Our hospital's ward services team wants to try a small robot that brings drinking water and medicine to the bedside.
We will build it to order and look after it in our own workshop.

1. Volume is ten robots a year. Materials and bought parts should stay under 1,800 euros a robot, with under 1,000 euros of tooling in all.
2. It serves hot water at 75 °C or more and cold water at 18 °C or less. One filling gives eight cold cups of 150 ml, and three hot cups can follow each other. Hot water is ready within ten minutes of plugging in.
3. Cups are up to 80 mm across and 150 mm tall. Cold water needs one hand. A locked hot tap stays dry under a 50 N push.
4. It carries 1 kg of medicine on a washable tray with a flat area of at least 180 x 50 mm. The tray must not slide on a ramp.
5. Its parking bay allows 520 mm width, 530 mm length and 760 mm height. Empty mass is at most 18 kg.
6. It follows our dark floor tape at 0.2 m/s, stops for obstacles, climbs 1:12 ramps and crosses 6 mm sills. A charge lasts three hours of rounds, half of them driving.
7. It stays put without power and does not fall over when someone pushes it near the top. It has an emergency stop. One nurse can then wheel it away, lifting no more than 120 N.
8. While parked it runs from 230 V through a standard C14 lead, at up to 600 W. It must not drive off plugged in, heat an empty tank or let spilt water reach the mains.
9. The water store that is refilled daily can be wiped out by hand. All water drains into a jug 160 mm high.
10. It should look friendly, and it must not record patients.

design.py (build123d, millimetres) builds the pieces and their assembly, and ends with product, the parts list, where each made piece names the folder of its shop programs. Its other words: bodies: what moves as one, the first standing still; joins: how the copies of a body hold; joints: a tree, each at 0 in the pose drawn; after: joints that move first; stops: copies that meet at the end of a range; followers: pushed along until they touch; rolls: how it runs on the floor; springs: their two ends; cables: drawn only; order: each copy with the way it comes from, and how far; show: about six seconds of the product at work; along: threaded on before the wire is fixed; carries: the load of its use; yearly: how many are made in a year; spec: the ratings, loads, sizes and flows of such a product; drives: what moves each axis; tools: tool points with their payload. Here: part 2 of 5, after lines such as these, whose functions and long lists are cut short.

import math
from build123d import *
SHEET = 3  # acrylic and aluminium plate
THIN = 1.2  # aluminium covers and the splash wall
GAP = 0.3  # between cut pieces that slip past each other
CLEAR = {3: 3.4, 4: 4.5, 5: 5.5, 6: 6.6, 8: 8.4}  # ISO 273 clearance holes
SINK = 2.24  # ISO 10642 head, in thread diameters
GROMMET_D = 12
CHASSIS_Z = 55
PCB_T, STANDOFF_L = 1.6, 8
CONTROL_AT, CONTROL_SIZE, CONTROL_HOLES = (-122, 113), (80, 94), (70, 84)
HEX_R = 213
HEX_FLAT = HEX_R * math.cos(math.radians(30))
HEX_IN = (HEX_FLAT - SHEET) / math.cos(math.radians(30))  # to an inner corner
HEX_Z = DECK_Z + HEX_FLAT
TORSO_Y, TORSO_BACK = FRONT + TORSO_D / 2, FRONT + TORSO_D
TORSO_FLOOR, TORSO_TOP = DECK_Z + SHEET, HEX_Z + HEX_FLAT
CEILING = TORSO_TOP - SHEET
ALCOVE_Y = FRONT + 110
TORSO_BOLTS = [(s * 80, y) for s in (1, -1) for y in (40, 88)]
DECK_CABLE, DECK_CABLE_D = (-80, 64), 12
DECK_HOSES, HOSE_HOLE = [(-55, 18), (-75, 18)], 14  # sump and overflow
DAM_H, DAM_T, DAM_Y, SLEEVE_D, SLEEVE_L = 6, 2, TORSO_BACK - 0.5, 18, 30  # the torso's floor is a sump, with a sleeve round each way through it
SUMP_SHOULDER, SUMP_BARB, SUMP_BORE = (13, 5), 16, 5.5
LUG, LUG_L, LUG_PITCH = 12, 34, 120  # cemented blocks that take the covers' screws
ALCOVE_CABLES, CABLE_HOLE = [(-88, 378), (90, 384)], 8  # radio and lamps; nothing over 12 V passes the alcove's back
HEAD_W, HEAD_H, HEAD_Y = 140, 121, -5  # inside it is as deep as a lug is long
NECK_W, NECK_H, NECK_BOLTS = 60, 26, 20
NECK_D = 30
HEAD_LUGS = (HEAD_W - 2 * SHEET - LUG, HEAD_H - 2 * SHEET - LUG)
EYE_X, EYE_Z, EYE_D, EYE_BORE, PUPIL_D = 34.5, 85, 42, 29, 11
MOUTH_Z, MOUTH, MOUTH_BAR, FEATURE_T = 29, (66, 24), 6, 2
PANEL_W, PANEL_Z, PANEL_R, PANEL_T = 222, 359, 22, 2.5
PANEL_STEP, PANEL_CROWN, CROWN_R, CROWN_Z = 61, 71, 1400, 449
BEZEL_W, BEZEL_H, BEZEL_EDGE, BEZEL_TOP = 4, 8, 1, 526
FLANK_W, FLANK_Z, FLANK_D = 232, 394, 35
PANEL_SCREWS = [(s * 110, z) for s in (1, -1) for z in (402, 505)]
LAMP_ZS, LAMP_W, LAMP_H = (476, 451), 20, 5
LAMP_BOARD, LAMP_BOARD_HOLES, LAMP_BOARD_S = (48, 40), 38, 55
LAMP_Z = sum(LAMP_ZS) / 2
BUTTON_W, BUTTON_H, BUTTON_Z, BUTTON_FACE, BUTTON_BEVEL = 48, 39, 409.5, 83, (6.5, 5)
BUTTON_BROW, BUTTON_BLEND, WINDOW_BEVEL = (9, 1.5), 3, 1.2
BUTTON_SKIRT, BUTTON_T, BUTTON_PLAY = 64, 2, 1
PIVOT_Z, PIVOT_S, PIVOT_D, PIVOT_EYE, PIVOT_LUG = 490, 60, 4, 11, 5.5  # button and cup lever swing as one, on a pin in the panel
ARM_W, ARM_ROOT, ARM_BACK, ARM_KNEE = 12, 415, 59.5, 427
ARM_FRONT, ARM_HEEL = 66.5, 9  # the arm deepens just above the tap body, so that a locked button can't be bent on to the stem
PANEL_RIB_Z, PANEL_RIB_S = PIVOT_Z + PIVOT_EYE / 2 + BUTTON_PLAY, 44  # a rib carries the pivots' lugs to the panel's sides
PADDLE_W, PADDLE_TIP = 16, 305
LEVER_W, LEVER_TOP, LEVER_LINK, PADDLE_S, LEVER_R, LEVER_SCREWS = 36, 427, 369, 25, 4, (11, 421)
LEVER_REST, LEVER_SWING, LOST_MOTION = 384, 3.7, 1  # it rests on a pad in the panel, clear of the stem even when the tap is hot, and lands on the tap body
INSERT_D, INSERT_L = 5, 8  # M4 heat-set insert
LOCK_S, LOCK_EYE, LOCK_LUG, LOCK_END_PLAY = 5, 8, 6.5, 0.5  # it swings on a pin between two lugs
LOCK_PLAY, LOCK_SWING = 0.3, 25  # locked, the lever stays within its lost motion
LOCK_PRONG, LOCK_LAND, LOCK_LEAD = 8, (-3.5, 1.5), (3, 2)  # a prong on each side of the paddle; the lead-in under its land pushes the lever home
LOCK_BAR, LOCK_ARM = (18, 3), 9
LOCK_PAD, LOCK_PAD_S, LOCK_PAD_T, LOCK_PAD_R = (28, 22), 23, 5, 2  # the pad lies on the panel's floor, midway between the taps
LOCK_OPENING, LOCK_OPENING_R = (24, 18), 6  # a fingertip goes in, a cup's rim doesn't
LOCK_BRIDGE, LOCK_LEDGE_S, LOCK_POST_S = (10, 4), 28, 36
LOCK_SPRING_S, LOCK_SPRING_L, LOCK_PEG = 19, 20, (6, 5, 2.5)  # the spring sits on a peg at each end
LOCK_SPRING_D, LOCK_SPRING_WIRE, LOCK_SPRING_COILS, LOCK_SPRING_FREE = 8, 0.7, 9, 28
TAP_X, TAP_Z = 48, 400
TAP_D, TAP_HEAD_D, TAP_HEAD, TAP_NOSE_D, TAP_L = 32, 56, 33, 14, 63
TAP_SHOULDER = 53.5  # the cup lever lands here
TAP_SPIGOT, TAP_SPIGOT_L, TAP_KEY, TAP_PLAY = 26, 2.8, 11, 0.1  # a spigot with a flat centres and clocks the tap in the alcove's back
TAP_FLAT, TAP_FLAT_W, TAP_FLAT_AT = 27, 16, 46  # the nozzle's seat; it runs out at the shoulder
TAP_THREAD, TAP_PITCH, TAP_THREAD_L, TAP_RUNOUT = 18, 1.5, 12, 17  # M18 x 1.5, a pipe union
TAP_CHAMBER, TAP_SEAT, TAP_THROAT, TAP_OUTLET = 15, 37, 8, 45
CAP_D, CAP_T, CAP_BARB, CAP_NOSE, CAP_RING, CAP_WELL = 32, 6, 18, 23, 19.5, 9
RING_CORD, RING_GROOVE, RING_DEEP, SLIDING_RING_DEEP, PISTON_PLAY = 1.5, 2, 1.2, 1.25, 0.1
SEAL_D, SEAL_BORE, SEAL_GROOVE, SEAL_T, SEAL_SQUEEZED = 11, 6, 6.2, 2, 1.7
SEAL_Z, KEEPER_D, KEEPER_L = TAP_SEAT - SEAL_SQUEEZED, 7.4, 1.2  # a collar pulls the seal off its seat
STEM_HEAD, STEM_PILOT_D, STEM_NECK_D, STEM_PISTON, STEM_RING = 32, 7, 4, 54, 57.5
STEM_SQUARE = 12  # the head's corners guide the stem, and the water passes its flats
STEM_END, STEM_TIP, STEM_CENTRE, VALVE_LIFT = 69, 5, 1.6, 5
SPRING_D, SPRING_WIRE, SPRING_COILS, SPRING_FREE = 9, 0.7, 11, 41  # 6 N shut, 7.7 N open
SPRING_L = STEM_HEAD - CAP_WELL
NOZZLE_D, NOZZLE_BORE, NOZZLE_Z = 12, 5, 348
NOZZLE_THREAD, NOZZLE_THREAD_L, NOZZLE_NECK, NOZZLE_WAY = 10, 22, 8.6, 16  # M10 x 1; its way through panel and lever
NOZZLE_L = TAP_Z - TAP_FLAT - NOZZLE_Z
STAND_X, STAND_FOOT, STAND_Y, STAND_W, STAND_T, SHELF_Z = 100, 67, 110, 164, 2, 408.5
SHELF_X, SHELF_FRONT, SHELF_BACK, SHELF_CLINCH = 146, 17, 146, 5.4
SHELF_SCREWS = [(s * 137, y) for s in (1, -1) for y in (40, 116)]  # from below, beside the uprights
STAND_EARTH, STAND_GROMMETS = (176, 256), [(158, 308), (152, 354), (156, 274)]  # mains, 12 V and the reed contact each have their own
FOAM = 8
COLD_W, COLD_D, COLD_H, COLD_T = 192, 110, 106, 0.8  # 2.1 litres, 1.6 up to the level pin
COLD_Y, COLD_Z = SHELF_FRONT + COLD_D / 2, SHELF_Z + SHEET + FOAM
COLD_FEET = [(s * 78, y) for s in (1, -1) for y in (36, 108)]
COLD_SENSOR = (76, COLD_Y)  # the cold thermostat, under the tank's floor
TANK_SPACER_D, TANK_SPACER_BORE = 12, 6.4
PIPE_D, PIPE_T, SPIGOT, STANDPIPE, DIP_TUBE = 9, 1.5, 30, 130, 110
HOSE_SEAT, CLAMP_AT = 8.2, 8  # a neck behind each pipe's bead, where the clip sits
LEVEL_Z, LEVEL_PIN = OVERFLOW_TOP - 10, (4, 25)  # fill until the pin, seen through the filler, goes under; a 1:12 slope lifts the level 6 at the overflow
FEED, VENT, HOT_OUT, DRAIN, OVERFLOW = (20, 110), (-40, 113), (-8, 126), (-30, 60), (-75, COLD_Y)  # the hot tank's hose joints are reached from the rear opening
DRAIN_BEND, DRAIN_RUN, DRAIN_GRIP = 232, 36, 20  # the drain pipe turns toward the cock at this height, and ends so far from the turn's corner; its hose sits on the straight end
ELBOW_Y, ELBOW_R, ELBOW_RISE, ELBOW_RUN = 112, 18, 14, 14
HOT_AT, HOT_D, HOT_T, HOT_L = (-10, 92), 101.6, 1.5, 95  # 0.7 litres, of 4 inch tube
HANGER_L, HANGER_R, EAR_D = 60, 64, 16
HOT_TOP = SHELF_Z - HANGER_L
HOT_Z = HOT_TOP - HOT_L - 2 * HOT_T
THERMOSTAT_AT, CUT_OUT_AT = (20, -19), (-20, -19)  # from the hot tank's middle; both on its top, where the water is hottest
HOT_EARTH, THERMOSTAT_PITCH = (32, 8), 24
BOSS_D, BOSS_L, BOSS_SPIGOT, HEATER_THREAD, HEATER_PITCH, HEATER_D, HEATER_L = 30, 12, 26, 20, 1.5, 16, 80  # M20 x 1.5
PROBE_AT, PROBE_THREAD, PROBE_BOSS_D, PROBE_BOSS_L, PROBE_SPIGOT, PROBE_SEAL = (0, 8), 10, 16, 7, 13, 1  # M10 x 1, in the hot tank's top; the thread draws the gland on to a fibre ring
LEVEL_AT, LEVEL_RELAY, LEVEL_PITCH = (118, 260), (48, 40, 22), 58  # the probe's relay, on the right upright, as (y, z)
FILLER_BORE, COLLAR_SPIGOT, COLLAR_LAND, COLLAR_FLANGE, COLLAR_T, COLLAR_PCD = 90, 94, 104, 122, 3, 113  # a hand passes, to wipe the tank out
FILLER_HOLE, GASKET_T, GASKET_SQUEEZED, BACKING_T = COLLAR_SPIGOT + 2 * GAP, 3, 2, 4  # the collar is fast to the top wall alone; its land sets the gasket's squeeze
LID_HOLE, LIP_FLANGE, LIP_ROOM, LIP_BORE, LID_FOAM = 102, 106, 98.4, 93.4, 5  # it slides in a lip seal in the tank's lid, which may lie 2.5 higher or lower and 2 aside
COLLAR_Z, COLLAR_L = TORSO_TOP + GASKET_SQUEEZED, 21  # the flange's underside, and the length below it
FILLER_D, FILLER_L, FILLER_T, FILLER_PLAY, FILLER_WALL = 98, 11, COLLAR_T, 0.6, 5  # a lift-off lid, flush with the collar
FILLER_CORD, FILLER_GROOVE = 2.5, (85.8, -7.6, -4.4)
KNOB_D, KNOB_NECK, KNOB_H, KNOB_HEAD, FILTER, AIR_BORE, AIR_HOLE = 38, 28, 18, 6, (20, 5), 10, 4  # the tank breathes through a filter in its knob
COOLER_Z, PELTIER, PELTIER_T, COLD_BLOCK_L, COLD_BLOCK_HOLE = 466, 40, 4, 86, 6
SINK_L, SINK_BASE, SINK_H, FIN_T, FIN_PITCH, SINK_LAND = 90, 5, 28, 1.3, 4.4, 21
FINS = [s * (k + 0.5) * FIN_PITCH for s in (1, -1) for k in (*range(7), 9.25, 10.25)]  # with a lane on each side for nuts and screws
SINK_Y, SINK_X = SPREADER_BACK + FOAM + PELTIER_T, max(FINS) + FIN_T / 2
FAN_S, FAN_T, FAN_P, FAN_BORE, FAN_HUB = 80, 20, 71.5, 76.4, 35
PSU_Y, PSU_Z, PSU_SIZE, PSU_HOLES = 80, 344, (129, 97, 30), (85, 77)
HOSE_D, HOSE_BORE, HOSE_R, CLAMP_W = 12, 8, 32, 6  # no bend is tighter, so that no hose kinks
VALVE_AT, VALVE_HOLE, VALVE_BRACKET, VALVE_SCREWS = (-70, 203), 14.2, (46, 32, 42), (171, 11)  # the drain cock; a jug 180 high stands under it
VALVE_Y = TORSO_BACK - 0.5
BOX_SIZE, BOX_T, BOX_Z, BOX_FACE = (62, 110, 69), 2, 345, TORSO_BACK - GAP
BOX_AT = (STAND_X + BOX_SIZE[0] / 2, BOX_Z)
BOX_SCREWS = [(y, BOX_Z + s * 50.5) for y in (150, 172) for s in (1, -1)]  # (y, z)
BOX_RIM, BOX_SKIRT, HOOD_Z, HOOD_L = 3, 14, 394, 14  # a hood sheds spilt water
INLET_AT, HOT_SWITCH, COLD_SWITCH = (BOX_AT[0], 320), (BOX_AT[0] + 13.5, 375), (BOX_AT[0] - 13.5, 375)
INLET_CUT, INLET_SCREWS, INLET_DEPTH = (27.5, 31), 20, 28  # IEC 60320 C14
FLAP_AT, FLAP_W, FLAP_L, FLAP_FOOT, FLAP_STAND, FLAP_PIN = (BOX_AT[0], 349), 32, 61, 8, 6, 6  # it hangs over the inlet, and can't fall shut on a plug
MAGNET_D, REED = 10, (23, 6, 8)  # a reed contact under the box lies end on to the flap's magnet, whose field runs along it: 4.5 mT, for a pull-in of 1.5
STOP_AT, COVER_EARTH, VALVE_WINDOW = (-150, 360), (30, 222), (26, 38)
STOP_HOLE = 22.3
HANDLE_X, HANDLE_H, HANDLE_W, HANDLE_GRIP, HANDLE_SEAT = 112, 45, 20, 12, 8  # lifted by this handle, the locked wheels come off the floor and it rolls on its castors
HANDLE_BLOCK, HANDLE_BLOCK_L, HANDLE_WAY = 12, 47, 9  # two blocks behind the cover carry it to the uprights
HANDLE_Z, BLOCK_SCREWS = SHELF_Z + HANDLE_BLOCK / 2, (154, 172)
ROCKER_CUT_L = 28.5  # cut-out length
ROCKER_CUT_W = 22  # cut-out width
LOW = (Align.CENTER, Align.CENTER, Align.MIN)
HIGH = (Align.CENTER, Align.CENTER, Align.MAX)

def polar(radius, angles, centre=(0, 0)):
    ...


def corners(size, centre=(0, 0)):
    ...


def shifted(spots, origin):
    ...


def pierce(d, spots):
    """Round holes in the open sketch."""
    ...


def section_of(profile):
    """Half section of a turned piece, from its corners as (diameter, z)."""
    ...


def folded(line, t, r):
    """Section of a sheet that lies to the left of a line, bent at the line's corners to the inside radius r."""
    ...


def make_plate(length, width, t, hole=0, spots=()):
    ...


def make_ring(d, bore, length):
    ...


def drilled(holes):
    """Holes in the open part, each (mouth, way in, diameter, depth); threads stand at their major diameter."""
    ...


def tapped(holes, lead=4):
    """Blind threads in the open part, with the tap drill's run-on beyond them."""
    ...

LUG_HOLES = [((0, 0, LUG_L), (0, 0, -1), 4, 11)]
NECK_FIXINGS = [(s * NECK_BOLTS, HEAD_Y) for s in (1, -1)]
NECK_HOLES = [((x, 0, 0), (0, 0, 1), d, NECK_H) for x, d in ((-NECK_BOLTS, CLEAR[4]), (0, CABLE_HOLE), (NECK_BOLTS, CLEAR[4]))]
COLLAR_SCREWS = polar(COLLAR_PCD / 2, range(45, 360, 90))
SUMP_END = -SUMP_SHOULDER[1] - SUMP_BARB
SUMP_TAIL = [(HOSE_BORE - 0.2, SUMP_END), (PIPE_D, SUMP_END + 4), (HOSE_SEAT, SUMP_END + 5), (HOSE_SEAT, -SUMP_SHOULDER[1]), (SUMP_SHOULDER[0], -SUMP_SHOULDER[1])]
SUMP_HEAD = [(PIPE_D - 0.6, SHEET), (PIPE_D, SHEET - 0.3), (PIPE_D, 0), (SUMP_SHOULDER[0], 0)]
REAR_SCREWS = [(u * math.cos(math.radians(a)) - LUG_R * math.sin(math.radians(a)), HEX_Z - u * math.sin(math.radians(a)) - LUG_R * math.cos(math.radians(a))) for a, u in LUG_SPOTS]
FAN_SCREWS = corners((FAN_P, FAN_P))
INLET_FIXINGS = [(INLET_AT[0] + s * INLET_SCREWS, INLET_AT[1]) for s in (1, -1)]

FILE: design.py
def make_alcove_back():
    with BuildPart() as back:
        with BuildSketch():
            RegularPolygon(HEX_IN - 0.05, 6)
            with Locations(*[(s * TAP_X, TAP_Z - HEX_Z) for s in (1, -1)]):
                Circle(TAP_SPIGOT / 2 + TAP_PLAY, mode=Mode.SUBTRACT)
            with Locations(*[(s * TAP_X, TAP_Z - HEX_Z - TAP_KEY - TAP_PLAY) for s in (1, -1)]):
                Rectangle(TAP_SPIGOT, TAP_SPIGOT / 2, align=(Align.CENTER, Align.MAX))  # the flat that clocks a tap
            pierce(CLEAR[4], shifted(PANEL_SCREWS, (0, HEX_Z)))
            pierce(CABLE_HOLE, shifted(ALCOVE_CABLES, (0, HEX_Z)))
        extrude(amount=SHEET)
    return back.part


def make_lug():
    with BuildPart() as lug:
        Box(LUG, LUG, LUG_L, align=LOW)
        tapped(LUG_HOLES)
    return lug.part


def make_sump_dam():
    foot = HEX_IN / 2 - 0.05
    brim = foot + DAM_H * math.tan(math.radians(30))
    with BuildPart() as dam:
        with BuildSketch():
            Polygon((-foot, 0), (foot, 0), (brim, DAM_H), (-brim, DAM_H), align=None)
        extrude(amount=DAM_T)
    return dam.part


def make_sump_sleeve():
    return make_ring(SLEEVE_D, HOSE_HOLE, SLEEVE_L)


def make_sump_spigot():
    """Its shoulder is cemented under the torso's floor, and pilots the torso in the deck."""
    with BuildPart() as spigot:
        revolve(section_of([(SUMP_BORE, SHEET), *SUMP_HEAD, *SUMP_TAIL[::-1], (SUMP_BORE, SUMP_END)]), Axis.Z)
    return spigot.part


def on_box(*spots):
    """Places (x, z) on the mains box's face, seen from behind."""
    return [(BOX_AT[0] - x, z - BOX_AT[1]) for x, z in spots]


def make_mains_box():
    """Its face lies on z = 0. It is open toward +x, where the upright shuts it, and takes in the supply's terminals."""
    width, height, depth = BOX_SIZE
    with BuildPart() as box:
        Box(width, height, depth, align=HIGH)
        with Locations((BOX_T, 0, -BOX_T)):
            Box(width, height - 2 * BOX_T, depth - 2 * BOX_T, align=HIGH, mode=Mode.SUBTRACT)
        with Locations(*[Plane((0, z - BOX_Z, y - BOX_FACE), z_dir=(1, 0, 0)) for y, z in BOX_SCREWS]):
            Cylinder(3.5, width)
        drilled([((width / 2, z - BOX_Z, y - BOX_FACE), (-1, 0, 0), 2.3, 10) for y, z in BOX_SCREWS])
        with Locations((width / 2, PSU_Z - BOX_Z, -depth)):
            Box(PSU_SIZE[2] + 0.5, PSU_SIZE[1] + 1, BOX_T, align=(Align.MAX, Align.CENTER, Align.MIN), mode=Mode.SUBTRACT)
        with BuildSketch():
            with Locations(*on_box(INLET_AT)):
                Rectangle(*INLET_CUT)
            with Locations(*on_box(*INLET_FIXINGS)):
                Circle(CLEAR[3] / 2)
            with Locations(*on_box(HOT_SWITCH, COLD_SWITCH)):
                Rectangle(ROCKER_CUT_W, ROCKER_CUT_L)
        extrude(amount=-BOX_T, mode=Mode.SUBTRACT)
        with Locations((0, -height / 2)):
            Box(width, BOX_SKIRT, BOX_T, align=(Align.CENTER, Align.MAX, Align.MAX))
        with Locations((0, HOOD_Z - BOX_Z)):
            Box(width - 2 * BOX_RIM - 2, BOX_T, HOOD_L, align=(Align.CENTER, Align.MIN, Align.MIN))
        with Locations(*on_box(FLAP_AT)):
            Cylinder(FLAP_PIN, FLAP_STAND, align=LOW)
            Cylinder(FLAP_PIN / 2, FLAP_STAND + SHEET + 0.4, align=LOW)
            Cylinder(1.15, FLAP_STAND + SHEET + 0.4, align=LOW, mode=Mode.SUBTRACT)
    return box.part


def make_inlet_flap():
    with BuildPart() as flap:
        with BuildSketch():
            with Locations((0, -FLAP_L - FLAP_FOOT)):
                RectangleRounded(FLAP_W, FLAP_L + FLAP_FOOT - 10, 6, align=(Align.CENTER, Align.MIN))
            SlotCenterPoint((0, -FLAP_W / 2), (0, 0), 14)
            pierce(FLAP_PIN + 0.6, [(0, 0)])
            pierce(MAGNET_D + 0.1, [(0, -FLAP_L)])
        extrude(amount=SHEET)
    return flap.part


def make_rear_cover():
    middle = (0, HEX_Z)
    with BuildPart() as cover:
        with BuildSketch() as flat:
            RegularPolygon(HEX_R - 0.5, 6)
            fillet(flat.vertices(), 2)
            pierce(CLEAR[4], shifted(REAR_SCREWS + [COVER_EARTH], middle))
            pierce(STOP_HOLE, shifted([STOP_AT], middle))
            pierce(HANDLE_WAY, shifted([(s * HANDLE_X, HANDLE_Z) for s in (1, -1)], middle))
            with Locations((BOX_AT[0], BOX_Z - BOX_SKIRT / 2 - HEX_Z)):
                RectangleRounded(BOX_SIZE[0] - 2 * BOX_RIM, BOX_SIZE[1] + BOX_SKIRT - 2 * BOX_RIM, 1, mode=Mode.SUBTRACT)
            with Locations((VALVE_AT[0], VALVE_AT[1] - 1 - HEX_Z)):
                RectangleRounded(*VALVE_WINDOW, 3, mode=Mode.SUBTRACT)
            with Locations((0, COOLER_Z - HEX_Z)):  # the fan's grille
                for r in (18, 26, 34):
                    for a in range(0, 360, 90):
                        web = math.degrees(4 / r)
                        SlotArc(Edge.make_circle(r, start_angle=a + web, end_angle=a + 90 - web), 5, mode=Mode.SUBTRACT)
            with Locations(*[(x, 290 - HEX_Z) for x in range(-84, 73, 12)], *[(s * x, COOLER_Z - HEX_Z) for s in (1, -1) for x in range(54, 91, 12)]):  # vents
                SlotOverall(60, 4, rotation=90, mode=Mode.SUBTRACT)
        extrude(amount=THIN)
    return cover.part


HANDLE_THREAD = [((0, 0, 0), (0, 0, -1), 6, 13)]
HANDLE_BLOCK_HOLES = [((0, HANDLE_BLOCK / 2, y - TORSO_BACK), (0, -1, 0), CLEAR[4], HANDLE_BLOCK) for y in BLOCK_SCREWS]


def make_handle_block():
    """Its end lies against the rear cover, on z = 0."""
    with BuildPart() as block:
        Box(HANDLE_BLOCK, HANDLE_BLOCK, HANDLE_BLOCK_L, align=HIGH)
        tapped(HANDLE_THREAD)
        drilled(HANDLE_BLOCK_HOLES)
    return block.part


def make_neck():
    """A solid block, which its two bolts clamp between chin and torso."""
    with BuildPart() as neck:
        Box(NECK_W, NECK_D, NECK_H, align=LOW)
        drilled(NECK_HOLES)
    return neck.part


def make_head_face():
    return make_plate(HEAD_W, HEAD_H, SHEET)


def make_head_back():
    return make_plate(HEAD_W, HEAD_H, SHEET, CLEAR[4], corners(HEAD_LUGS))


def make_head_side():
    return make_plate(LUG_L, HEAD_H - 2 * SHEET, SHEET)


def make_head_top():
    return make_plate(HEAD_W, LUG_L, SHEET)


def make_chin():
    with BuildPart() as chin:
        with BuildSketch():
            Rectangle(HEAD_W, LUG_L)
            pierce(CLEAR[4], shifted(NECK_FIXINGS, (0, HEAD_Y)))
            pierce(CABLE_HOLE, [(0, 0)])
        extrude(amount=SHEET)
    return chin.part


def make_eye_ring():
    return make_ring(EYE_D, EYE_BORE, FEATURE_T)


def make_pupil():
    return make_ring(PUPIL_D, 0, FEATURE_T)


def make_mouth():
    with BuildPart() as mouth:
        with BuildSketch():
            Rectangle(*MOUTH)
            Rectangle(MOUTH[0] - 2 * MOUTH_BAR, MOUTH[1] - 2 * MOUTH_BAR, mode=Mode.SUBTRACT)
        extrude(amount=FEATURE_T)
    return mouth.part


# ---------------------------------------------------------------- dispenser panel and taps

PANEL_INSERTS = shifted(PANEL_SCREWS, (0, PANEL_Z))
LAMP_SCREWS = [(s * LAMP_BOARD_HOLES / 2, LAMP_Z) for s in (1, -1)]
LINK_BACK = PADDLE_S + SHEET + LEVER_R + 0.2  # the lever's shoulders, beside its paddle
LOCK_Z = LEVER_LINK  # the catch's pin lies level with the shoulders' top, so that a push on the lever only draws the catch in
LOCK_PIN_L = LEVER_W + 2 * (LOCK_END_PLAY + LOCK_LUG)
LOCK_SEAT = PANEL_Z + PANEL_T + LOCK_PAD_T
LOCK_ROOF = LOCK_SEAT + LOCK_SPRING_L


def panel_outline(inset, top, z):
    """The panel seen from the front, inset at its sides and lower edge, and by top from the hexagon's walls."""
    with BuildSketch(Plane.XY.offset(z)) as outline:
        with Locations((0, inset)):
            RectangleRounded(PANEL_W - 2 * inset, PANEL_W, PANEL_R - inset, align=(Align.CENTER, Align.MIN))
        with Locations((0, HEX_Z - PANEL_Z)):
            RegularPolygon(HEX_FLAT - SHEET - GAP - top, 6, major_radius=False, mode=Mode.INTERSECT)
    return outline.sketch


def panel_crown(inset, top, wall):
    """The domed face, or the room behind it."""
    with BuildPart() as crown:
        extrude(panel_outline(inset, top, 0), amount=PANEL_CROWN + 1)
        with Locations((0, CROWN_Z - PANEL_Z, PANEL_CROWN - CROWN_R)):
            Sphere(CROWN_R - wall, rotation=(90, 0, 0), mode=Mode.INTERSECT)
    return crown.part


def panel_room():
    """The hollow behind the face, which a rib crosses above the buttons' pivots."""
    with BuildPart() as room:
        extrude(panel_outline(PANEL_T, PANEL_T, 0), amount=PANEL_STEP - PANEL_T)
        add(panel_crown(BEZEL_W + PANEL_T, PANEL_T, PANEL_T))
        with Locations((0, PANEL_RIB_Z - PANEL_Z, PANEL_RIB_S)):
            Box(PANEL_W, PANEL_T, PANEL_CROWN, align=(Align.CENTER, Align.MIN, Align.MIN), mode=Mode.SUBTRACT)
    return room.part


def oval(play):
    """A lamp's window: four arcs."""
    w, h, tip = LAMP_W / 2 + play, LAMP_H / 2 + play, 1.2 + play
    r = ((w - tip) ** 2 + h ** 2 - tip ** 2) / (2 * (h - tip))
    a = math.atan2(w - tip, r - h)
    u, v = r * math.sin(a), h - r + r * math.cos(a)
    with BuildSketch() as window:
        with BuildLine():
            for s in (1, -1):
                ThreePointArc((s * u, s * v), (0, s * h), (-s * u, s * v))
                ThreePointArc((s * u, -v), (s * w, 0), (s * u, v))
        make_face()
    return window.sketch


def lock_mount():
    """In the open panel: the lugs for the catch's pin, the finger's opening, and a bridge that seats the spring and stops the catch."""
    pin, roof, (width, t) = LOCK_Z - PANEL_Z, LOCK_ROOF - PANEL_Z, LOCK_BRIDGE
    back, tip, swing = LOCK_SPRING_S - width / 2, LOCK_PAD_S + LOCK_PAD[1] / 2, math.radians(LOCK_SWING)
    stop = pin + (tip - LOCK_S) * math.sin(swing) + (LOCK_SEAT - LOCK_Z) * math.cos(swing)
    ledge, post, wall = LOCK_LEDGE_S, LOCK_POST_S, PANEL_CROWN - PANEL_T
    with Locations((-TAP_X, 0, 0)):
        with Locations(*[(s * (LOCK_PIN_L - LOCK_LUG) / 2, PANEL_T, 0) for s in (1, -1)]):  # they bear on the alcove's back
            Box(LOCK_LUG, pin + LOCK_EYE / 2 - PANEL_T, 2 * LOCK_S, align=(Align.CENTER, Align.MIN, Align.MIN))
        with Locations((0, pin, LOCK_S)):
            Cylinder(PIVOT_D / 2 + 0.05, LOCK_PIN_L, rotation=(0, 90, 0), mode=Mode.SUBTRACT)
    with BuildSketch(Plane.YZ) as bridge:
        Polygon((PANEL_T, post), (stop, post), (stop, ledge), (roof, ledge), (roof, back), (roof + t, back), (roof + t, wall), (roof, wall),
                (roof, post + t), (PANEL_T, post + t), align=None)
    extrude(bridge.sketch, amount=width / 2, both=True)
    with Locations(Plane((0, roof, LOCK_SPRING_S), z_dir=(0, -1, 0))):
        Cone(LOCK_PEG[0] / 2, LOCK_PEG[1] / 2, LOCK_PEG[2], align=LOW)
    with BuildSketch(Plane.XZ) as opening:
        with Locations((0, LOCK_PAD_S)):
            RectangleRounded(*LOCK_OPENING, LOCK_OPENING_R)
    extrude(opening.sketch, amount=-PANEL_T, mode=Mode.SUBTRACT)

def make_panel():
    with BuildPart() as panel:
        extrude(panel_outline(0, 0, 0), amount=PANEL_STEP)
        add(panel_crown(BEZEL_W + 0.2, 0, 0))
        with BuildSketch():  # the flanks behind the bezel
            with Locations((0, FLANK_Z - PANEL_Z)):
                Rectangle(FLANK_W, PANEL_W, align=(Align.CENTER, Align.MIN))
            with Locations((0, HEX_Z - PANEL_Z)):
                RegularPolygon(HEX_FLAT - SHEET - GAP, 6, major_radius=False, mode=Mode.INTERSECT)
        extrude(amount=FLANK_D)
        add(panel_room(), mode=Mode.SUBTRACT)
        with Locations(*PANEL_INSERTS):
            Cylinder(5.5, 2 * INSERT_L, align=LOW)
            Cylinder(INSERT_D / 2, INSERT_L + 3, align=LOW, mode=Mode.SUBTRACT)
        with Locations(*[(x, z - PANEL_Z, LAMP_BOARD_S + PCB_T) for x, z in LAMP_SCREWS]):
            Cylinder(3.5, PANEL_CROWN - LAMP_BOARD_S - PCB_T - 1.5, align=LOW)
            Cylinder(1.15, 10, align=LOW, mode=Mode.SUBTRACT)
        with Locations(*[(s * TAP_X, -PANEL_Z) for s in (1, -1)]):
            with Locations(*[(s * (ARM_W + 1 + PIVOT_LUG) / 2, PIVOT_Z, PIVOT_S - PIVOT_EYE / 2) for s in (1, -1)]):
                Box(PIVOT_LUG, 2 * (PANEL_RIB_Z - PIVOT_Z), PANEL_CROWN - PANEL_T - PIVOT_S + PIVOT_EYE / 2, align=LOW)
            with Locations((0, PIVOT_Z, PIVOT_S)):
                Cylinder(PIVOT_D / 2 + 0.05, LEVER_W, rotation=(0, 90, 0), mode=Mode.SUBTRACT)
            with Locations((0, LEVER_REST, BUTTON_SKIRT)):
                Box(ARM_W, 5, SHEET, align=LOW)
            with Locations((0, PANEL_Z)):  # the paddle's slot
                Box(PADDLE_W + 2, PANEL_T, PADDLE_S + SHEET + 1, align=(Align.CENTER, Align.MIN, Align.MIN), mode=Mode.SUBTRACT)
        with BuildSketch(Plane.XY.offset(PANEL_STEP)):
            with Locations(*[(s * TAP_X, BUTTON_Z - PANEL_Z) for s in (1, -1)]):
                RectangleRounded(BUTTON_W + 2 * BUTTON_PLAY, BUTTON_H + 2 * BUTTON_PLAY, 3 + BUTTON_PLAY)
            with Locations(*[(0, z - PANEL_Z) for z in LAMP_ZS]):
                add(oval(0.2))
        extrude(amount=PANEL_CROWN, mode=Mode.SUBTRACT)
        dome = panel.faces().filter_by(GeomType.SPHERE).sort_by(SortBy.AREA)[-1]
        chamfer([edge for window in dome.inner_wires().sort_by(SortBy.LENGTH)[-2:] for edge in window.edges()], WINDOW_BEVEL)
        drilled([((s * TAP_X, 0, TAP_OUTLET), (0, 1, 0), NOZZLE_WAY, PANEL_T) for s in (1, -1)])
        with Locations((0, CEILING - PANEL_Z, 0)):  # room for the neck's bolts and cable
            Box(NECK_W, 4 * PANEL_T, 2 * (ALCOVE_Y - HEAD_Y + 8), mode=Mode.SUBTRACT)
        lock_mount()
    return panel.part


BEZEL_X, BEZEL_R = (PANEL_W - BEZEL_W) / 2, PANEL_R - BEZEL_W / 2
BEZEL_START = (-BEZEL_X, BEZEL_TOP - PANEL_Z, BEZEL_H / 2)


def make_bezel():
    """A round-edged strip, bent to a U."""
    x, y, z = BEZEL_START
    with BuildPart() as bezel:
        with BuildLine(Plane.XY.offset(z)) as path:
            FilletPolyline((x, y), (x, BEZEL_W / 2), (-x, BEZEL_W / 2), (-x, y), radius=BEZEL_R)
        with BuildSketch(Plane(BEZEL_START, x_dir=(1, 0, 0), z_dir=(0, -1, 0))):
            RectangleRounded(BEZEL_W, BEZEL_H, BEZEL_EDGE)
        sweep(path=path.wire())
    return bezel.part


def make_lamp_lens():
    with BuildPart() as lens:
        extrude(oval(0), amount=SHEET, dir=(0, 0, 1))
    return lens.part


def make_lamp_board():
    with BuildPart() as board:
        with BuildSketch():
            Rectangle(*LAMP_BOARD)
            pierce(3.2, shifted(LAMP_SCREWS, (0, LAMP_Z)))
        extrude(amount=PCB_T)
    return board.part


def make_control_board():
    return make_plate(*CONTROL_SIZE, PCB_T, 3.2, corners(CONTROL_HOLES))


LEVER_FIXINGS = [(s * LEVER_SCREWS[0], LEVER_SCREWS[1] - TAP_Z) for s in (1, -1)]
LEVER_S = BUTTON_SKIRT - SHEET
LEVER_LINE = [(LEVER_S, LEVER_TOP - TAP_Z), (LEVER_S, LEVER_LINK - TAP_Z), (PADDLE_S, LEVER_LINK - TAP_Z), (PADDLE_S, PADDLE_TIP - TAP_Z)]


def button_body(wall):
    low, high = (BUTTON_Z - TAP_Z + s * (BUTTON_H / 2 - wall) for s in (-1, 1))
    face = BUTTON_FACE - wall
    with BuildPart() as body:
        with BuildSketch(Plane.YZ):
            Polygon((low, BUTTON_SKIRT), (high, BUTTON_SKIRT), (high, face - BUTTON_BROW[1]), (high - BUTTON_BROW[0], face),
                    (low + BUTTON_BEVEL[0] - wall / 2, face), (low, face - BUTTON_BEVEL[1] + wall / 2), align=None)
        extrude(amount=BUTTON_W / 2, both=True)
        with BuildSketch():
            with Locations((0, BUTTON_Z - TAP_Z)):
                RectangleRounded(BUTTON_W - 2 * wall, BUTTON_H - 2 * wall, 3 - wall)
        extrude(amount=BUTTON_FACE, mode=Mode.INTERSECT)
        with BuildSketch(Plane.XZ):  # the face blends into both sides
            RectangleRounded(BUTTON_W - 2 * wall, 2 * face, BUTTON_BLEND - wall)
        extrude(amount=BUTTON_H, both=True, mode=Mode.INTERSECT)
    return body.part


def make_button():
    """It hangs on an arm."""
    root, knee, pivot = (z - TAP_Z for z in (ARM_ROOT, ARM_KNEE, PIVOT_Z))
    front, back, inside = PIVOT_S + PIVOT_EYE / 2, PIVOT_S - PIVOT_EYE / 2, BUTTON_FACE - BUTTON_T - 0.5
    with BuildPart() as button:
        add(button_body(0))
        add(button_body(BUTTON_T), mode=Mode.SUBTRACT)
        with Locations((0, 0, STEM_END + LOST_MOTION)):
            Cylinder(5, BUTTON_FACE - STEM_END - LOST_MOTION - 1.5, align=LOW)
        with Locations((0, root, BUTTON_SKIRT)):
            Box(LEVER_W - 2, BUTTON_Z + BUTTON_H / 2 - ARM_ROOT - 1, inside - BUTTON_SKIRT + 0.7, align=(Align.CENTER, Align.MIN, Align.MIN))
        with BuildSketch(Plane.YZ):
            Polygon((root, ARM_BACK), (knee, ARM_BACK), (knee + ARM_HEEL, ARM_BACK - ARM_HEEL), (pivot, back), (pivot, front),
                    (knee + ARM_HEEL, ARM_FRONT), (root, ARM_FRONT), align=None)
            with Locations((pivot, PIVOT_S)):
                Circle(PIVOT_EYE / 2)
                Circle(PIVOT_D / 2 + 0.2, mode=Mode.SUBTRACT)
        extrude(amount=ARM_W / 2, both=True)
        drilled([((x, y, BUTTON_SKIRT), (0, 0, 1), INSERT_D, INSERT_L + 2) for x, y in LEVER_FIXINGS])
    return button.part


def make_cup_lever():
    """Its section is drawn as (forward, up) from the tap's foot. It passes round the nozzle, and its paddle hangs behind the stream."""
    link, tip = LEVER_LINK - TAP_Z, PADDLE_TIP - TAP_Z
    with BuildPart() as lever:
        extrude(folded(LEVER_LINE, SHEET, LEVER_R), amount=LEVER_W / 2, dir=(0, 0, 1), both=True)
        with BuildSketch(Plane((PADDLE_S, 0, 0), x_dir=(0, 0, -1), z_dir=(1, 0, 0))):
            with Locations((0, link)):
                Rectangle(LEVER_W, link - tip, align=(Align.CENTER, Align.MAX))
            SlotCenterPoint((0, link), (0, tip + PADDLE_W / 2), PADDLE_W, mode=Mode.SUBTRACT)
        extrude(amount=LINK_BACK - PADDLE_S, mode=Mode.SUBTRACT)  # only the paddle's width runs through the lower bend
        with BuildSketch(Plane((LEVER_S, 0, 0), x_dir=(0, 0, -1), z_dir=(1, 0, 0))):
            Circle(TAP_NOSE_D / 2 + 1.5)
            with Locations(*LEVER_FIXINGS):
                Circle(CLEAR[4] / 2)
            with Locations((0, ARM_ROOT - TAP_Z - 0.5)):
                Rectangle(ARM_W + 0.6, LEVER_W, align=(Align.CENTER, Align.MIN))
        extrude(amount=SHEET, mode=Mode.SUBTRACT)
        with BuildSketch(Plane((0, link + LEVER_R + 0.5, 0), x_dir=(1, 0, 0), z_dir=(0, -1, 0))):  # the nozzle's way runs through the upper bend
            SlotCenterPoint((LEVER_S, 0), (TAP_OUTLET, 0), NOZZLE_WAY)
        extrude(amount=3 * LEVER_R, mode=Mode.SUBTRACT)
    return lever.part


def make_lock_catch():
    """Its pin lies along x, and its prongs point along z at the hot lever's shoulders. An arm carries the finger's pad to the panel's middle."""
    nose, seat, pad = LINK_BACK - LOCK_PLAY - LOCK_S, LOCK_SEAT - LOCK_Z, LOCK_PAD_S - LOCK_S
    under, gap = LOCK_LAND[0] - LOCK_LEAD[1], LEVER_W - 2 * LOCK_PRONG
    with BuildPart() as catch:
        with BuildSketch(Plane.YZ):
            Polygon((under, 0), (under, nose - LOCK_LEAD[0]), (LOCK_LAND[0], nose), (LOCK_LAND[1], nose), (LOCK_EYE / 2, 0), align=None)
            Circle(LOCK_EYE / 2)
            Circle(PIVOT_D / 2 + 0.2, mode=Mode.SUBTRACT)
        extrude(amount=LEVER_W / 2, both=True)
        with BuildSketch(Plane.YZ):  # a bar under the pin joins the prongs, and the paddle swings between them
            Rectangle(2 * nose, 2 * nose)
            with Locations((under, 0)):
                Rectangle(LOCK_BAR[1], LOCK_BAR[0], align=(Align.MIN, Align.CENTER), mode=Mode.SUBTRACT)
        extrude(amount=gap / 2, both=True, mode=Mode.SUBTRACT)
        with BuildSketch(Plane.XZ.offset(-seat)):
            with Locations((TAP_X, pad)):
                RectangleRounded(*LOCK_PAD, LOCK_PAD_R)
            with Locations((gap / 2, pad - LOCK_PAD[1] / 2)):
                Rectangle(TAP_X - gap / 2, LOCK_ARM, align=(Align.MIN, Align.MIN))
        extrude(amount=LOCK_PAD_T)
        with Locations(Plane((TAP_X, seat, LOCK_SPRING_S - LOCK_S), z_dir=(0, 1, 0))):
            Cone(LOCK_PEG[0] / 2, LOCK_PEG[1] / 2, LOCK_PEG[2], align=LOW)
    return catch.part


def make_lock_spring():
    return make_ring(LOCK_SPRING_D, LOCK_SPRING_D - 2 * LOCK_SPRING_WIRE, LOCK_SPRING_L)


TAP_NOSE = [(TAP_NOSE_D - 1, TAP_L), (TAP_NOSE_D, TAP_L - 0.5), (TAP_NOSE_D, TAP_SHOULDER), (TAP_HEAD_D - 1, TAP_SHOULDER), (TAP_HEAD_D, TAP_SHOULDER - 0.5)]
TAP_FOOT = [(TAP_SPIGOT - 1, -TAP_SPIGOT_L), (TAP_SPIGOT, 0.5 - TAP_SPIGOT_L), (TAP_SPIGOT, 0), (TAP_D, 0), (TAP_D, TAP_HEAD - 3), (TAP_D + 6, TAP_HEAD),
            (TAP_HEAD_D - 1, TAP_HEAD), (TAP_HEAD_D, TAP_HEAD + 0.5)]
TAP_ROOM = [(TAP_THREAD - TAP_PITCH, TAP_RUNOUT - 1), (TAP_CHAMBER, TAP_RUNOUT + 0.5), (TAP_CHAMBER, TAP_SEAT)]
TAP_GALLERY = [(TAP_THROAT, TAP_OUTLET - 4.5), (9.5, TAP_OUTLET - 3.5), (9.5, TAP_OUTLET + 3.5), (TAP_THROAT, TAP_OUTLET + 5.5)]  # the stem's ring passes clear of the outlet's edge
TAP_HOLES = [((TAP_FLAT, 0, TAP_OUTLET), (-1, 0, 0), NOZZLE_THREAD, NOZZLE_THREAD_L + 1)]
CAP_FLANGE = -SHEET - CAP_T
CAP_END = CAP_FLANGE - CAP_BARB
CAP_PLUG = [(TAP_CHAMBER - 1.1, CAP_NOSE), (TAP_CHAMBER - PISTON_PLAY, CAP_NOSE - 0.5), (TAP_CHAMBER - PISTON_PLAY, TAP_THREAD_L - 2),
            (TAP_THREAD - 2, TAP_THREAD_L - 2), (TAP_THREAD, TAP_THREAD_L - 3), (TAP_THREAD, -SHEET), (CAP_D, -SHEET)]
CAP_TAIL = [(HOSE_BORE - 0.2, CAP_END), (PIPE_D, CAP_END + 5), (HOSE_SEAT, CAP_END + 6), (HOSE_SEAT, CAP_FLANGE), (CAP_D, CAP_FLANGE)]
CAP_BORE, CAP_WELL_D, CAP_RELIEF_D = 5.5, 9.5, 15.8
PISTON_D, GUIDE_D = TAP_THROAT - PISTON_PLAY, TAP_CHAMBER - 2 * PISTON_PLAY
STEM_OUTSIDE = [(STEM_TIP, STEM_END), (PISTON_D, STEM_END - 1), (PISTON_D, SEAL_Z), (GUIDE_D - 1, SEAL_Z), (GUIDE_D, SEAL_Z - 0.5), (GUIDE_D, STEM_HEAD - 2)]
STEM_GROOVES = [(TAP_THROAT - 2 * SLIDING_RING_DEEP, STEM_RING - RING_GROOVE / 2, STEM_RING + RING_GROOVE / 2),
                (STEM_NECK_D, SEAL_Z + SEAL_T + KEEPER_L, STEM_PISTON), (KEEPER_D, SEAL_Z + SEAL_T, SEAL_Z + SEAL_T + KEEPER_L),
                (SEAL_GROOVE, SEAL_Z, SEAL_Z + SEAL_T), (STEM_PILOT_D, STEM_HEAD - 2, STEM_HEAD)]
CAP_GROOVES = [(TAP_CHAMBER - 2 * RING_DEEP, CAP_RING - RING_GROOVE / 2, CAP_RING + RING_GROOVE / 2), (CAP_RELIEF_D, -SHEET, 0)]
NOZZLE_OUTSIDE = [(NOZZLE_THREAD - 1.6, NOZZLE_THREAD_L), (NOZZLE_THREAD, NOZZLE_THREAD_L - 0.8), (NOZZLE_THREAD, 0), (NOZZLE_D, 0), (NOZZLE_D, 1 - NOZZLE_L)]
NOZZLE_RELIEF = (NOZZLE_NECK, 0, 2)


def grooved(grooves):
    """Grooves round the open part, each (floor diameter, from z, to z)."""
    for d, z0, z1 in grooves:
        revolve(section_of([(d, z0), (d + 30, z0), (d + 30, z1), (d, z1)]), Axis.Z, mode=Mode.SUBTRACT)


def make_tap_body():
    """Its outlet is on +x."""
    inside = [(TAP_THREAD, -TAP_SPIGOT_L), (TAP_THREAD, TAP_THREAD_L), (TAP_THREAD - TAP_PITCH, TAP_THREAD_L), *TAP_ROOM, (TAP_THROAT, TAP_SEAT), *TAP_GALLERY, (TAP_THROAT, TAP_L)]
    with BuildPart() as body:
        revolve(section_of([*TAP_NOSE, *TAP_FOOT[::-1], *inside]), Axis.Z)
        with Locations((TAP_FLAT, 0, TAP_FLAT_AT)):
            Box(TAP_HEAD_D, TAP_HEAD_D, TAP_FLAT_W, align=(Align.MIN, Align.CENTER, Align.CENTER), mode=Mode.SUBTRACT)
        with Locations((TAP_KEY, 0, 0)):
            Box(TAP_SPIGOT, TAP_SPIGOT, TAP_SPIGOT_L, align=(Align.MIN, Align.CENTER, Align.MAX), mode=Mode.SUBTRACT)
        tapped(TAP_HOLES)
    return body.part


def make_tap_cap():
    """Inlet, spring seat and knurled back nut in one."""
    with BuildPart() as cap:
        revolve(section_of([*CAP_PLUG, *CAP_TAIL[::-1], (CAP_BORE, CAP_END), (CAP_BORE, CAP_WELL), (CAP_WELL_D, CAP_WELL), (CAP_WELL_D, CAP_NOSE)]), Axis.Z)
        grooved(CAP_GROOVES)
    return cap.part


def make_tap_stem():
    with BuildPart() as stem:
        revolve(section_of([(0, STEM_END - STEM_CENTRE / 2), (STEM_CENTRE, STEM_END), *STEM_OUTSIDE, (0, STEM_HEAD - 2)]), Axis.Z)
        grooved(STEM_GROOVES)
        Box(STEM_SQUARE, STEM_SQUARE, STEM_END, align=LOW, mode=Mode.INTERSECT)
    return stem.part


def make_tap_seal():
    return make_ring(SEAL_D, SEAL_BORE, SEAL_T)


def make_tap_spring():
    return make_ring(SPRING_D, SPRING_D - 2 * SPRING_WIRE, SPRING_L)


def make_nozzle():
    """Its shoulder seats on z = 0."""
    with BuildPart() as nozzle:
        revolve(section_of([(NOZZLE_BORE, NOZZLE_THREAD_L), *NOZZLE_OUTSIDE, (NOZZLE_D - 2, -NOZZLE_L), (NOZZLE_BORE, -NOZZLE_L)]), Axis.Z)
        grooved([NOZZLE_RELIEF])
    return nozzle.part


# ---------------------------------------------------------------- tanks

UPRIGHT_LINE = [(STAND_FOOT, TORSO_FLOOR), (STAND_X, TORSO_FLOOR), (STAND_X, SHELF_Z - STAND_T), (SHELF_X, SHELF_Z - STAND_T)]
UPRIGHT_R = 3
STAND_INSIDE = STAND_X - STAND_T
PSU_SCREWS = corners(PSU_HOLES, (PSU_Y, PSU_Z))
LEVEL_SCREWS = [(LEVEL_AT[0], LEVEL_AT[1] + s * LEVEL_PITCH / 2) for s in (1, -1)]
VALVE_FIXINGS = [(VALVE_SCREWS[0], VALVE_AT[1] + s * VALVE_SCREWS[1]) for s in (1, -1)]
VALVE_LINE = [(VALVE_BRACKET[0] - STAND_INSIDE, VALVE_Y), (-STAND_INSIDE, VALVE_Y), (-STAND_INSIDE, VALVE_Y - VALVE_BRACKET[1])]
COLD_LINE = [(-COLD_W / 2, COLD_H - COLD_T), (-COLD_W / 2, 0), (COLD_W / 2, 0), (COLD_W / 2, COLD_H - COLD_T)]
COLD_PORTS = [FEED, VENT, OVERFLOW, (TAP_X, ELBOW_Y)]
HANGERS = polar(HANGER_R, (45, 135, 270), HOT_AT)
HOT_PORTS = [FEED, VENT, HOT_OUT]
PIPE_HOLE = PIPE_D + 0.1
COLD_MIDDLE = (0, COLD_Y)
PIPE_END = [(HOSE_SEAT, 0), (PIPE_D, 1.5), (PIPE_D, 3), (HOSE_SEAT, CLAMP_AT - 4), (HOSE_SEAT, CLAMP_AT + 4), (PIPE_D, CLAMP_AT + 5)]
BOSS_OUTSIDE = [(BOSS_SPIGOT, HOT_T), (BOSS_SPIGOT, 0), (BOSS_D, 0), (BOSS_D, -BOSS_L)]
PROBE_BOSS_OUTSIDE = [(PROBE_SPIGOT, -HOT_T), (PROBE_SPIGOT, 0), (PROBE_BOSS_D, 0), (PROBE_BOSS_D, PROBE_BOSS_L)]
COLLAR_OUTSIDE = [(COLLAR_SPIGOT - 1.6, -COLLAR_L), (COLLAR_SPIGOT, 1.5 - COLLAR_L), (COLLAR_SPIGOT, -GASKET_SQUEEZED), (COLLAR_LAND, -GASKET_SQUEEZED), (COLLAR_LAND, 0), (COLLAR_FLANGE, 0)]
COLLAR_MOUTH = [(FILLER_D + FILLER_PLAY, COLLAR_T), (FILLER_D + FILLER_PLAY, 0), (FILLER_BORE + 2, 0), (FILLER_BORE, -2.5)]  # takes the lid, and leads its ring in
BACKING_HOLES = [((x, y, 0), (0, 0, 1), 3, BACKING_T) for x, y in COLLAR_SCREWS]
PLUG_D, KNOB_TOP, AIR_Z = FILLER_BORE - FILLER_PLAY, FILLER_T + KNOB_H, FILLER_T + 8
FILLER_PLUG = [(PLUG_D - 2, -FILLER_L), (PLUG_D, 1.5 - FILLER_L), (PLUG_D, 0), (FILLER_D, 0)]
FILLER_KNOB = [(KNOB_D - 3, KNOB_TOP), (KNOB_D, KNOB_TOP - 1.5), (KNOB_D, FILLER_T), (FILLER_D - 2, FILLER_T), (FILLER_D, FILLER_T - 1)]
KNOB_GROOVE = (KNOB_NECK, FILLER_T, KNOB_TOP - KNOB_HEAD)
FILLER_HOLLOW = [(PLUG_D - 2 * FILLER_WALL, -FILLER_L), (PLUG_D - 2 * FILLER_WALL, 0), (FILTER[0], 0), (FILTER[0], FILTER[1]), (AIR_BORE, FILTER[1])]
AIR_HOLES = [((KNOB_NECK / 2, 0, AIR_Z), (-1, 0, 0), AIR_HOLE, KNOB_NECK)]
COOLER_BOLTS = [(s * FAN_P / 2, 0) for s in (1, -1)]
SINK_SENSOR = (-SINK_X - SINK_LAND / 2, 0)
SINK_SECTION = [(-SINK_X - SINK_LAND, SINK_BASE), (-SINK_X - SINK_LAND, 0), (SINK_X, 0), *((x + u, v) for x in sorted(FINS, reverse=True) for u, v in
                ((FIN_T / 2, SINK_BASE), (FIN_T / 2, SINK_H), (-FIN_T / 2, SINK_H), (-FIN_T / 2, SINK_BASE)))]
SINK_THREADS = [*(((x, y, 0), (0, 0, 1), 4, SINK_BASE) for x, y in FAN_SCREWS), *(((SINK_SENSOR[0], s * THERMOSTAT_PITCH / 2, 0), (0, 0, 1), 3, SINK_BASE) for s in (1, -1))]
JACKET_D, JACKET_Y = COLD_D + SHEET, COLD_Y + SHEET / 2  # the cold tank with its spreader, which the foam wraps


def make_upright(side=1):
    """A Z of sheet, drawn as (x, z); its own z runs forward on the right (1), and backward on the left (-1). The right one walls the mains side off."""
    along = lambda y: side * (STAND_Y - y)
    holes = [(CLEAR[3], PSU_SCREWS + BOX_SCREWS + LEVEL_SCREWS), (CLEAR[4], [STAND_EARTH]), (GROMMET_D, STAND_GROMMETS)] if side > 0 else [(CLEAR[4], VALVE_FIXINGS)]
    with BuildPart() as upright:
        extrude(folded(UPRIGHT_LINE, STAND_T, UPRIGHT_R), amount=STAND_W / 2, dir=(0, 0, 1), both=True)
        drilled([((x, TORSO_FLOOR, along(y)), (0, 1, 0), CLEAR[5], STAND_T) for x, y in TORSO_BOLTS if x > 0])
        drilled([((x, SHELF_Z, along(y)), (0, -1, 0), CLEAR[4], STAND_T) for x, y in SHELF_SCREWS if x > 0])
        drilled([((HANDLE_X, SHELF_Z, along(y)), (0, -1, 0), SHELF_CLINCH, STAND_T) for y in BLOCK_SCREWS])
        with BuildSketch(Plane.YZ.offset(STAND_X)):
            for d, spots in holes:
                with Locations(*[(z, along(y)) for y, z in spots]):
                    Circle(d / 2)
            with Locations((PSU_Z, along(PSU_Y)) if side > 0 else (310, 0)):  # behind the supply's case; for the signal cables
                RectangleRounded(*((80, 68) if side > 0 else (156, 116)), 10)
        extrude(amount=-STAND_T, mode=Mode.SUBTRACT)
        if side < 0:  # round the cables' sleeve
            with BuildSketch(Plane.XZ.offset(-TORSO_FLOOR)):
                with Locations((STAND_FOOT, along(DECK_CABLE[1]))):
                    SlotCenterToCenter(2 * (-DECK_CABLE[0] - STAND_FOOT), SLEEVE_D + 2)
            extrude(amount=-STAND_T, mode=Mode.SUBTRACT)
    return upright.part


def make_left_upright():
    return make_upright(-1)


def make_valve_bracket():
    """An angle, drawn as (x, y)."""
    with BuildPart() as bracket:
        extrude(folded(VALVE_LINE, STAND_T, UPRIGHT_R), amount=VALVE_BRACKET[2] / 2, dir=(0, 0, 1), both=True)
        drilled([((VALVE_AT[0], VALVE_Y, 0), (0, -1, 0), VALVE_HOLE, STAND_T), *(((-STAND_INSIDE, y, z - VALVE_AT[1]), (1, 0, 0), CLEAR[4], STAND_T) for y, z in VALVE_FIXINGS)])
    return bracket.part


def make_relay_cover():
    """Over the level relay's tabs, and drawn in the relay's place. It is sealed to the case, and round the leads in its crown."""
    length, width, height = LEVEL_RELAY
    low, high = 8, height + LEVEL_TAB_L + 2
    with BuildPart() as cover:
        with Locations((0, 0, low)):
            Box(length + 0.1 + 2 * BOOT_WALL, width + 0.1 + 2 * BOOT_WALL, high + BOOT_WALL - low, align=LOW)
            Box(length + 0.1, width + 0.1, high - low, align=LOW, mode=Mode.SUBTRACT)
        drilled([((u, v, high), (0, 0, 1), BOOT_HOLE, BOOT_WALL) for u, v in LEVEL_TABS.values()])
    return cover.part


def sensor_slot(centre, rotation=0):
    """Room for a thermostat and its nuts, in the open sketch."""
    with Locations(centre):
        SlotOverall(THERMOSTAT_PITCH + 12, 20, rotation=rotation, mode=Mode.SUBTRACT)


def elbow_slot(front):
    """The cold elbow's way, open to the front, in the open sketch."""
    SlotCenterPoint((TAP_X, front), (TAP_X, ELBOW_Y), 16, mode=Mode.SUBTRACT)


def make_shelf():
    with BuildPart() as shelf:
        with BuildSketch():
            with Locations((0, SHELF_FRONT)):
                RectangleRounded(2 * SHELF_X, SHELF_BACK - SHELF_FRONT, 3, align=(Align.CENTER, Align.MIN))
            elbow_slot(SHELF_FRONT)
            sensor_slot(COLD_SENSOR, 90)
            pierce(18, COLD_PORTS[:3])
            pierce(CLEAR[4], COLD_FEET + HANGERS)
            pierce(SHELF_CLINCH, SHELF_SCREWS)
            with Locations((-14, 70)):
                RectangleRounded(84, 52, 10, mode=Mode.SUBTRACT)
            with Locations(*[(s * 124, 78) for s in (1, -1)]):
                RectangleRounded(30, 56, 10, mode=Mode.SUBTRACT)
        extrude(amount=SHEET)
    return shelf.part


def make_cold_trough():
    """Floor and sides, drawn as (x, z); its own z runs forward."""
    with BuildPart() as trough:
        extrude(folded(COLD_LINE, COLD_T, COLD_T), amount=COLD_D / 2 - COLD_T, dir=(0, 0, 1), both=True)
        drilled([((x, 0, COLD_Y - y), (0, 1, 0), PIPE_HOLE, COLD_T) for x, y in COLD_PORTS])
    return trough.part


def make_cold_wall():
    with BuildPart() as wall:
        with BuildSketch() as flat:
            Rectangle(COLD_W, COLD_H - COLD_T, align=(Align.CENTER, Align.MIN))
            fillet(flat.vertices().group_by(Axis.Y)[0], 2 * COLD_T)
        extrude(amount=COLD_T)
    return wall.part


def make_cold_lid():
    return make_plate(COLD_W, COLD_D, COLD_T, LID_HOLE, [(0, 0)])


def make_level_pin():
    return make_ring(LEVEL_PIN[0], 0, LEVEL_PIN[1])


def make_filler_collar():
    """It drops through the top wall into the tank's lip seal, and four screws hold it to the backing ring."""
    with BuildPart() as collar:
        revolve(section_of([(FILLER_BORE, -COLLAR_L), *COLLAR_OUTSIDE, (COLLAR_FLANGE, COLLAR_T), *COLLAR_MOUTH]), Axis.Z)
        with Locations(*[(x, y, COLLAR_T) for x, y in COLLAR_SCREWS]):
            CounterSinkHole(CLEAR[3] / 2, SINK * 3 / 2, counter_sink_angle=90)
    return collar.part


def make_backing_ring(hole=3):
    with BuildPart() as ring:
        with BuildSketch():
            Circle(COLLAR_FLANGE / 2)
            pierce(COLLAR_LAND, [(0, 0)])
            if hole:
                pierce(hole, COLLAR_SCREWS)
        extrude(amount=BACKING_T)
    return ring.part


def make_filler_cap():
    with BuildPart() as cap:
        revolve(section_of([*FILLER_PLUG, *FILLER_KNOB[::-1], (0, KNOB_TOP), (0, AIR_Z + AIR_HOLE), (AIR_BORE, AIR_Z + AIR_HOLE), *FILLER_HOLLOW[::-1]]), Axis.Z)
        grooved([FILLER_GROOVE, KNOB_GROOVE])
        drilled(AIR_HOLES)
    return cap.part


def make_collar_gasket():
    with BuildPart() as gasket:
        with BuildSketch():
            Circle(COLLAR_FLANGE / 2)
            pierce(COLLAR_LAND, [(0, 0)])
            pierce(CLEAR[3], COLLAR_SCREWS)
        extrude(amount=GASKET_T)
    return gasket.part


def make_pipe(length=SPIGOT):
    """The hose goes on at z = 0."""
    bore = PIPE_D - 2 * PIPE_T
    with BuildPart() as pipe:
        revolve(section_of([(bore, 0), *PIPE_END, (PIPE_D, length), (bore, length)]), Axis.Z)
    return pipe.part


def make_standpipe():
    return make_pipe(STANDPIPE)


def make_dip_tube():
    return make_pipe(DIP_TUBE)


def make_elbow():
    with BuildPart() as elbow:
        with BuildLine(Plane.YZ) as path:
            FilletPolyline((0, ELBOW_R + ELBOW_RISE), (0, 0), (-ELBOW_R - ELBOW_RUN, 0), radius=ELBOW_R)
        with BuildSketch(Plane.XY.offset(ELBOW_R + ELBOW_RISE)):
            Circle(PIPE_D / 2)
            Circle(PIPE_D / 2 - PIPE_T, mode=Mode.SUBTRACT)
        sweep(path=path.wire())
    return elbow.part


def make_drain_pipe():
    """The hose goes on at z = 0; the other end stands upright in the hot tank's floor."""
    rise = HOT_Z + HOT_T - DRAIN_BEND
    with BuildPart() as pipe:
        add(make_pipe(DRAIN_GRIP))
        with BuildLine(Plane.YZ) as path:
            FilletPolyline((0, DRAIN_GRIP), (0, DRAIN_RUN), (rise * math.hypot(DRAIN_FALL.X, DRAIN_FALL.Y), DRAIN_RUN - rise * DRAIN_FALL.Z), radius=ELBOW_R)
        with BuildSketch(Plane.XY.offset(DRAIN_GRIP)):
            Circle(PIPE_D / 2)
            Circle(PIPE_D / 2 - PIPE_T, mode=Mode.SUBTRACT)
        sweep(path=path.wire())
    return pipe.part


def make_hot_shell():
    return make_ring(HOT_D, HOT_D - 2 * HOT_T, HOT_L)

def make_hot_top():
    with BuildPart() as top:
        with BuildSketch():
            Circle(HOT_D / 2)
            for spot in shifted(HANGERS, HOT_AT):
                SlotCenterPoint((spot[0] / 2, spot[1] / 2), spot, EAR_D)
            pierce(CLEAR[4], shifted(HANGERS, HOT_AT))
            pierce(PIPE_HOLE, shifted(HOT_PORTS, HOT_AT))
            pierce(PROBE_SPIGOT + 0.2, [PROBE_AT])
        extrude(amount=HOT_T)
    return top.part


def make_hot_bottom():
    with BuildPart() as bottom:
        with BuildSketch():
            Circle(HOT_D / 2)
            pierce(BOSS_SPIGOT + 0.2, [(0, 0)])
            pierce(PIPE_HOLE, shifted([DRAIN], HOT_AT))
        extrude(amount=HOT_T)
    return bottom.part


def make_heater_boss():
    with BuildPart() as boss:
        revolve(section_of([(HEATER_THREAD, HOT_T), *BOSS_OUTSIDE, (HEATER_THREAD, -BOSS_L)]), Axis.Z)
    return boss.part


def make_probe_boss():
    with BuildPart() as boss:
        revolve(section_of([(PROBE_THREAD, -HOT_T), *PROBE_BOSS_OUTSIDE, (PROBE_THREAD, PROBE_BOSS_L)]), Axis.Z)
    return boss.part


JACKET_L = HOT_L - 4


def make_hot_jacket():
    return make_ring(HOT_D + 2 * FOAM, HOT_D, JACKET_L)


def make_hot_foam():
    with BuildPart() as foam:
        with BuildSketch():
            Circle(HOT_D / 2 + 4)
            pierce(PIPE_D + 3, shifted(HOT_PORTS, HOT_AT))
            pierce(PROBE_BOSS_D + 3, [PROBE_AT])
            sensor_slot(THERMOSTAT_AT)
            sensor_slot(CUT_OUT_AT)
        extrude(amount=FOAM)
    return foam.part


def make_floor_foam():
    with BuildPart() as foam:
        with BuildSketch():
            with Locations((0, JACKET_Y)):
                Rectangle(COLD_W, JACKET_D)
            elbow_slot(SHELF_FRONT)
            sensor_slot(COLD_SENSOR, 90)
            pierce(PIPE_D + 3, COLD_PORTS[:3])
            pierce(TANK_SPACER_D + 0.5, COLD_FEET)
            with Locations(HANGERS[2]):  # over a hanger's screw head
                RectangleRounded(10, 10, 2, mode=Mode.SUBTRACT)
        extrude(amount=FOAM)
    return foam.part


def make_lid_foam():
    with BuildPart() as foam:
        with BuildSketch():
            with Locations((0, JACKET_Y - COLD_Y)):
                Rectangle(COLD_W + 2 * FOAM, JACKET_D + 2 * FOAM)
            pierce(LIP_FLANGE + 1, [(0, 0)])
        extrude(amount=LID_FOAM)
    return foam.part


def make_side_foam():
    return make_plate(JACKET_D, COLD_H, FOAM)


def make_front_foam():
    return make_plate(COLD_W + 2 * FOAM, COLD_H, FOAM)


def make_back_foam():
    with BuildPart() as foam:
        with BuildSketch():
            Rectangle(COLD_W + 2 * FOAM, COLD_H)
            with Locations((0, COOLER_Z - COLD_Z - COLD_H / 2)):
                Rectangle(COLD_BLOCK_L + 1, PELTIER + 1, mode=Mode.SUBTRACT)
        extrude(amount=FOAM)
    return foam.part


def make_cold_spreader():
    return make_plate(COLD_W, COLD_H, SHEET, COLD_BLOCK_HOLE, shifted(COOLER_BOLTS, (0, COLD_Z + COLD_H / 2 - COOLER_Z)))


def make_cold_block():
    return make_plate(COLD_BLOCK_L, PELTIER, FOAM, COLD_BLOCK_HOLE, COOLER_BOLTS)


def make_heat_sink():
    with BuildPart() as sink:
        with BuildSketch(Plane.XZ):
            Polygon(*SINK_SECTION, align=None)
        extrude(amount=SINK_L / 2, both=True)
        drilled([((x, y, 0), (0, 0, 1), CLEAR[4], SINK_BASE) for x, y in COOLER_BOLTS] + SINK_THREADS)
    return sink.part


# ---------------------------------------------------------------- bought parts

SPIGOT_Z = COLD_Z + COLD_T - SPIGOT  # lower end of the cold tank's pipes
SPIGOT_TOP = HOT_TOP - HOT_T + SPIGOT  # upper end of the hot tank's
OUTLET_TOP, OUTLET_GRIP = TAP_Z - HOSE_R, 14  # its outlet is set deeper, to leave room for the hose's bend under the shelf
COCK_CORNER = (VALVE_AT[0], 148, VALVE_AT[1])
DRAIN_FALL = (Vector(COCK_CORNER) - Vector(*DRAIN, DRAIN_BEND)).normalized()  # pipe and hose fall this way to the cock
DRAIN_END = Vector(*DRAIN, DRAIN_BEND) + DRAIN_FALL * DRAIN_RUN
LINK_L, LINK_Z, HOSE_FRONT, WASTE_Z = 52, 358, ALCOVE_Y - CAP_FLANGE + 1, CHASSIS_Z - HOSE_D / 2
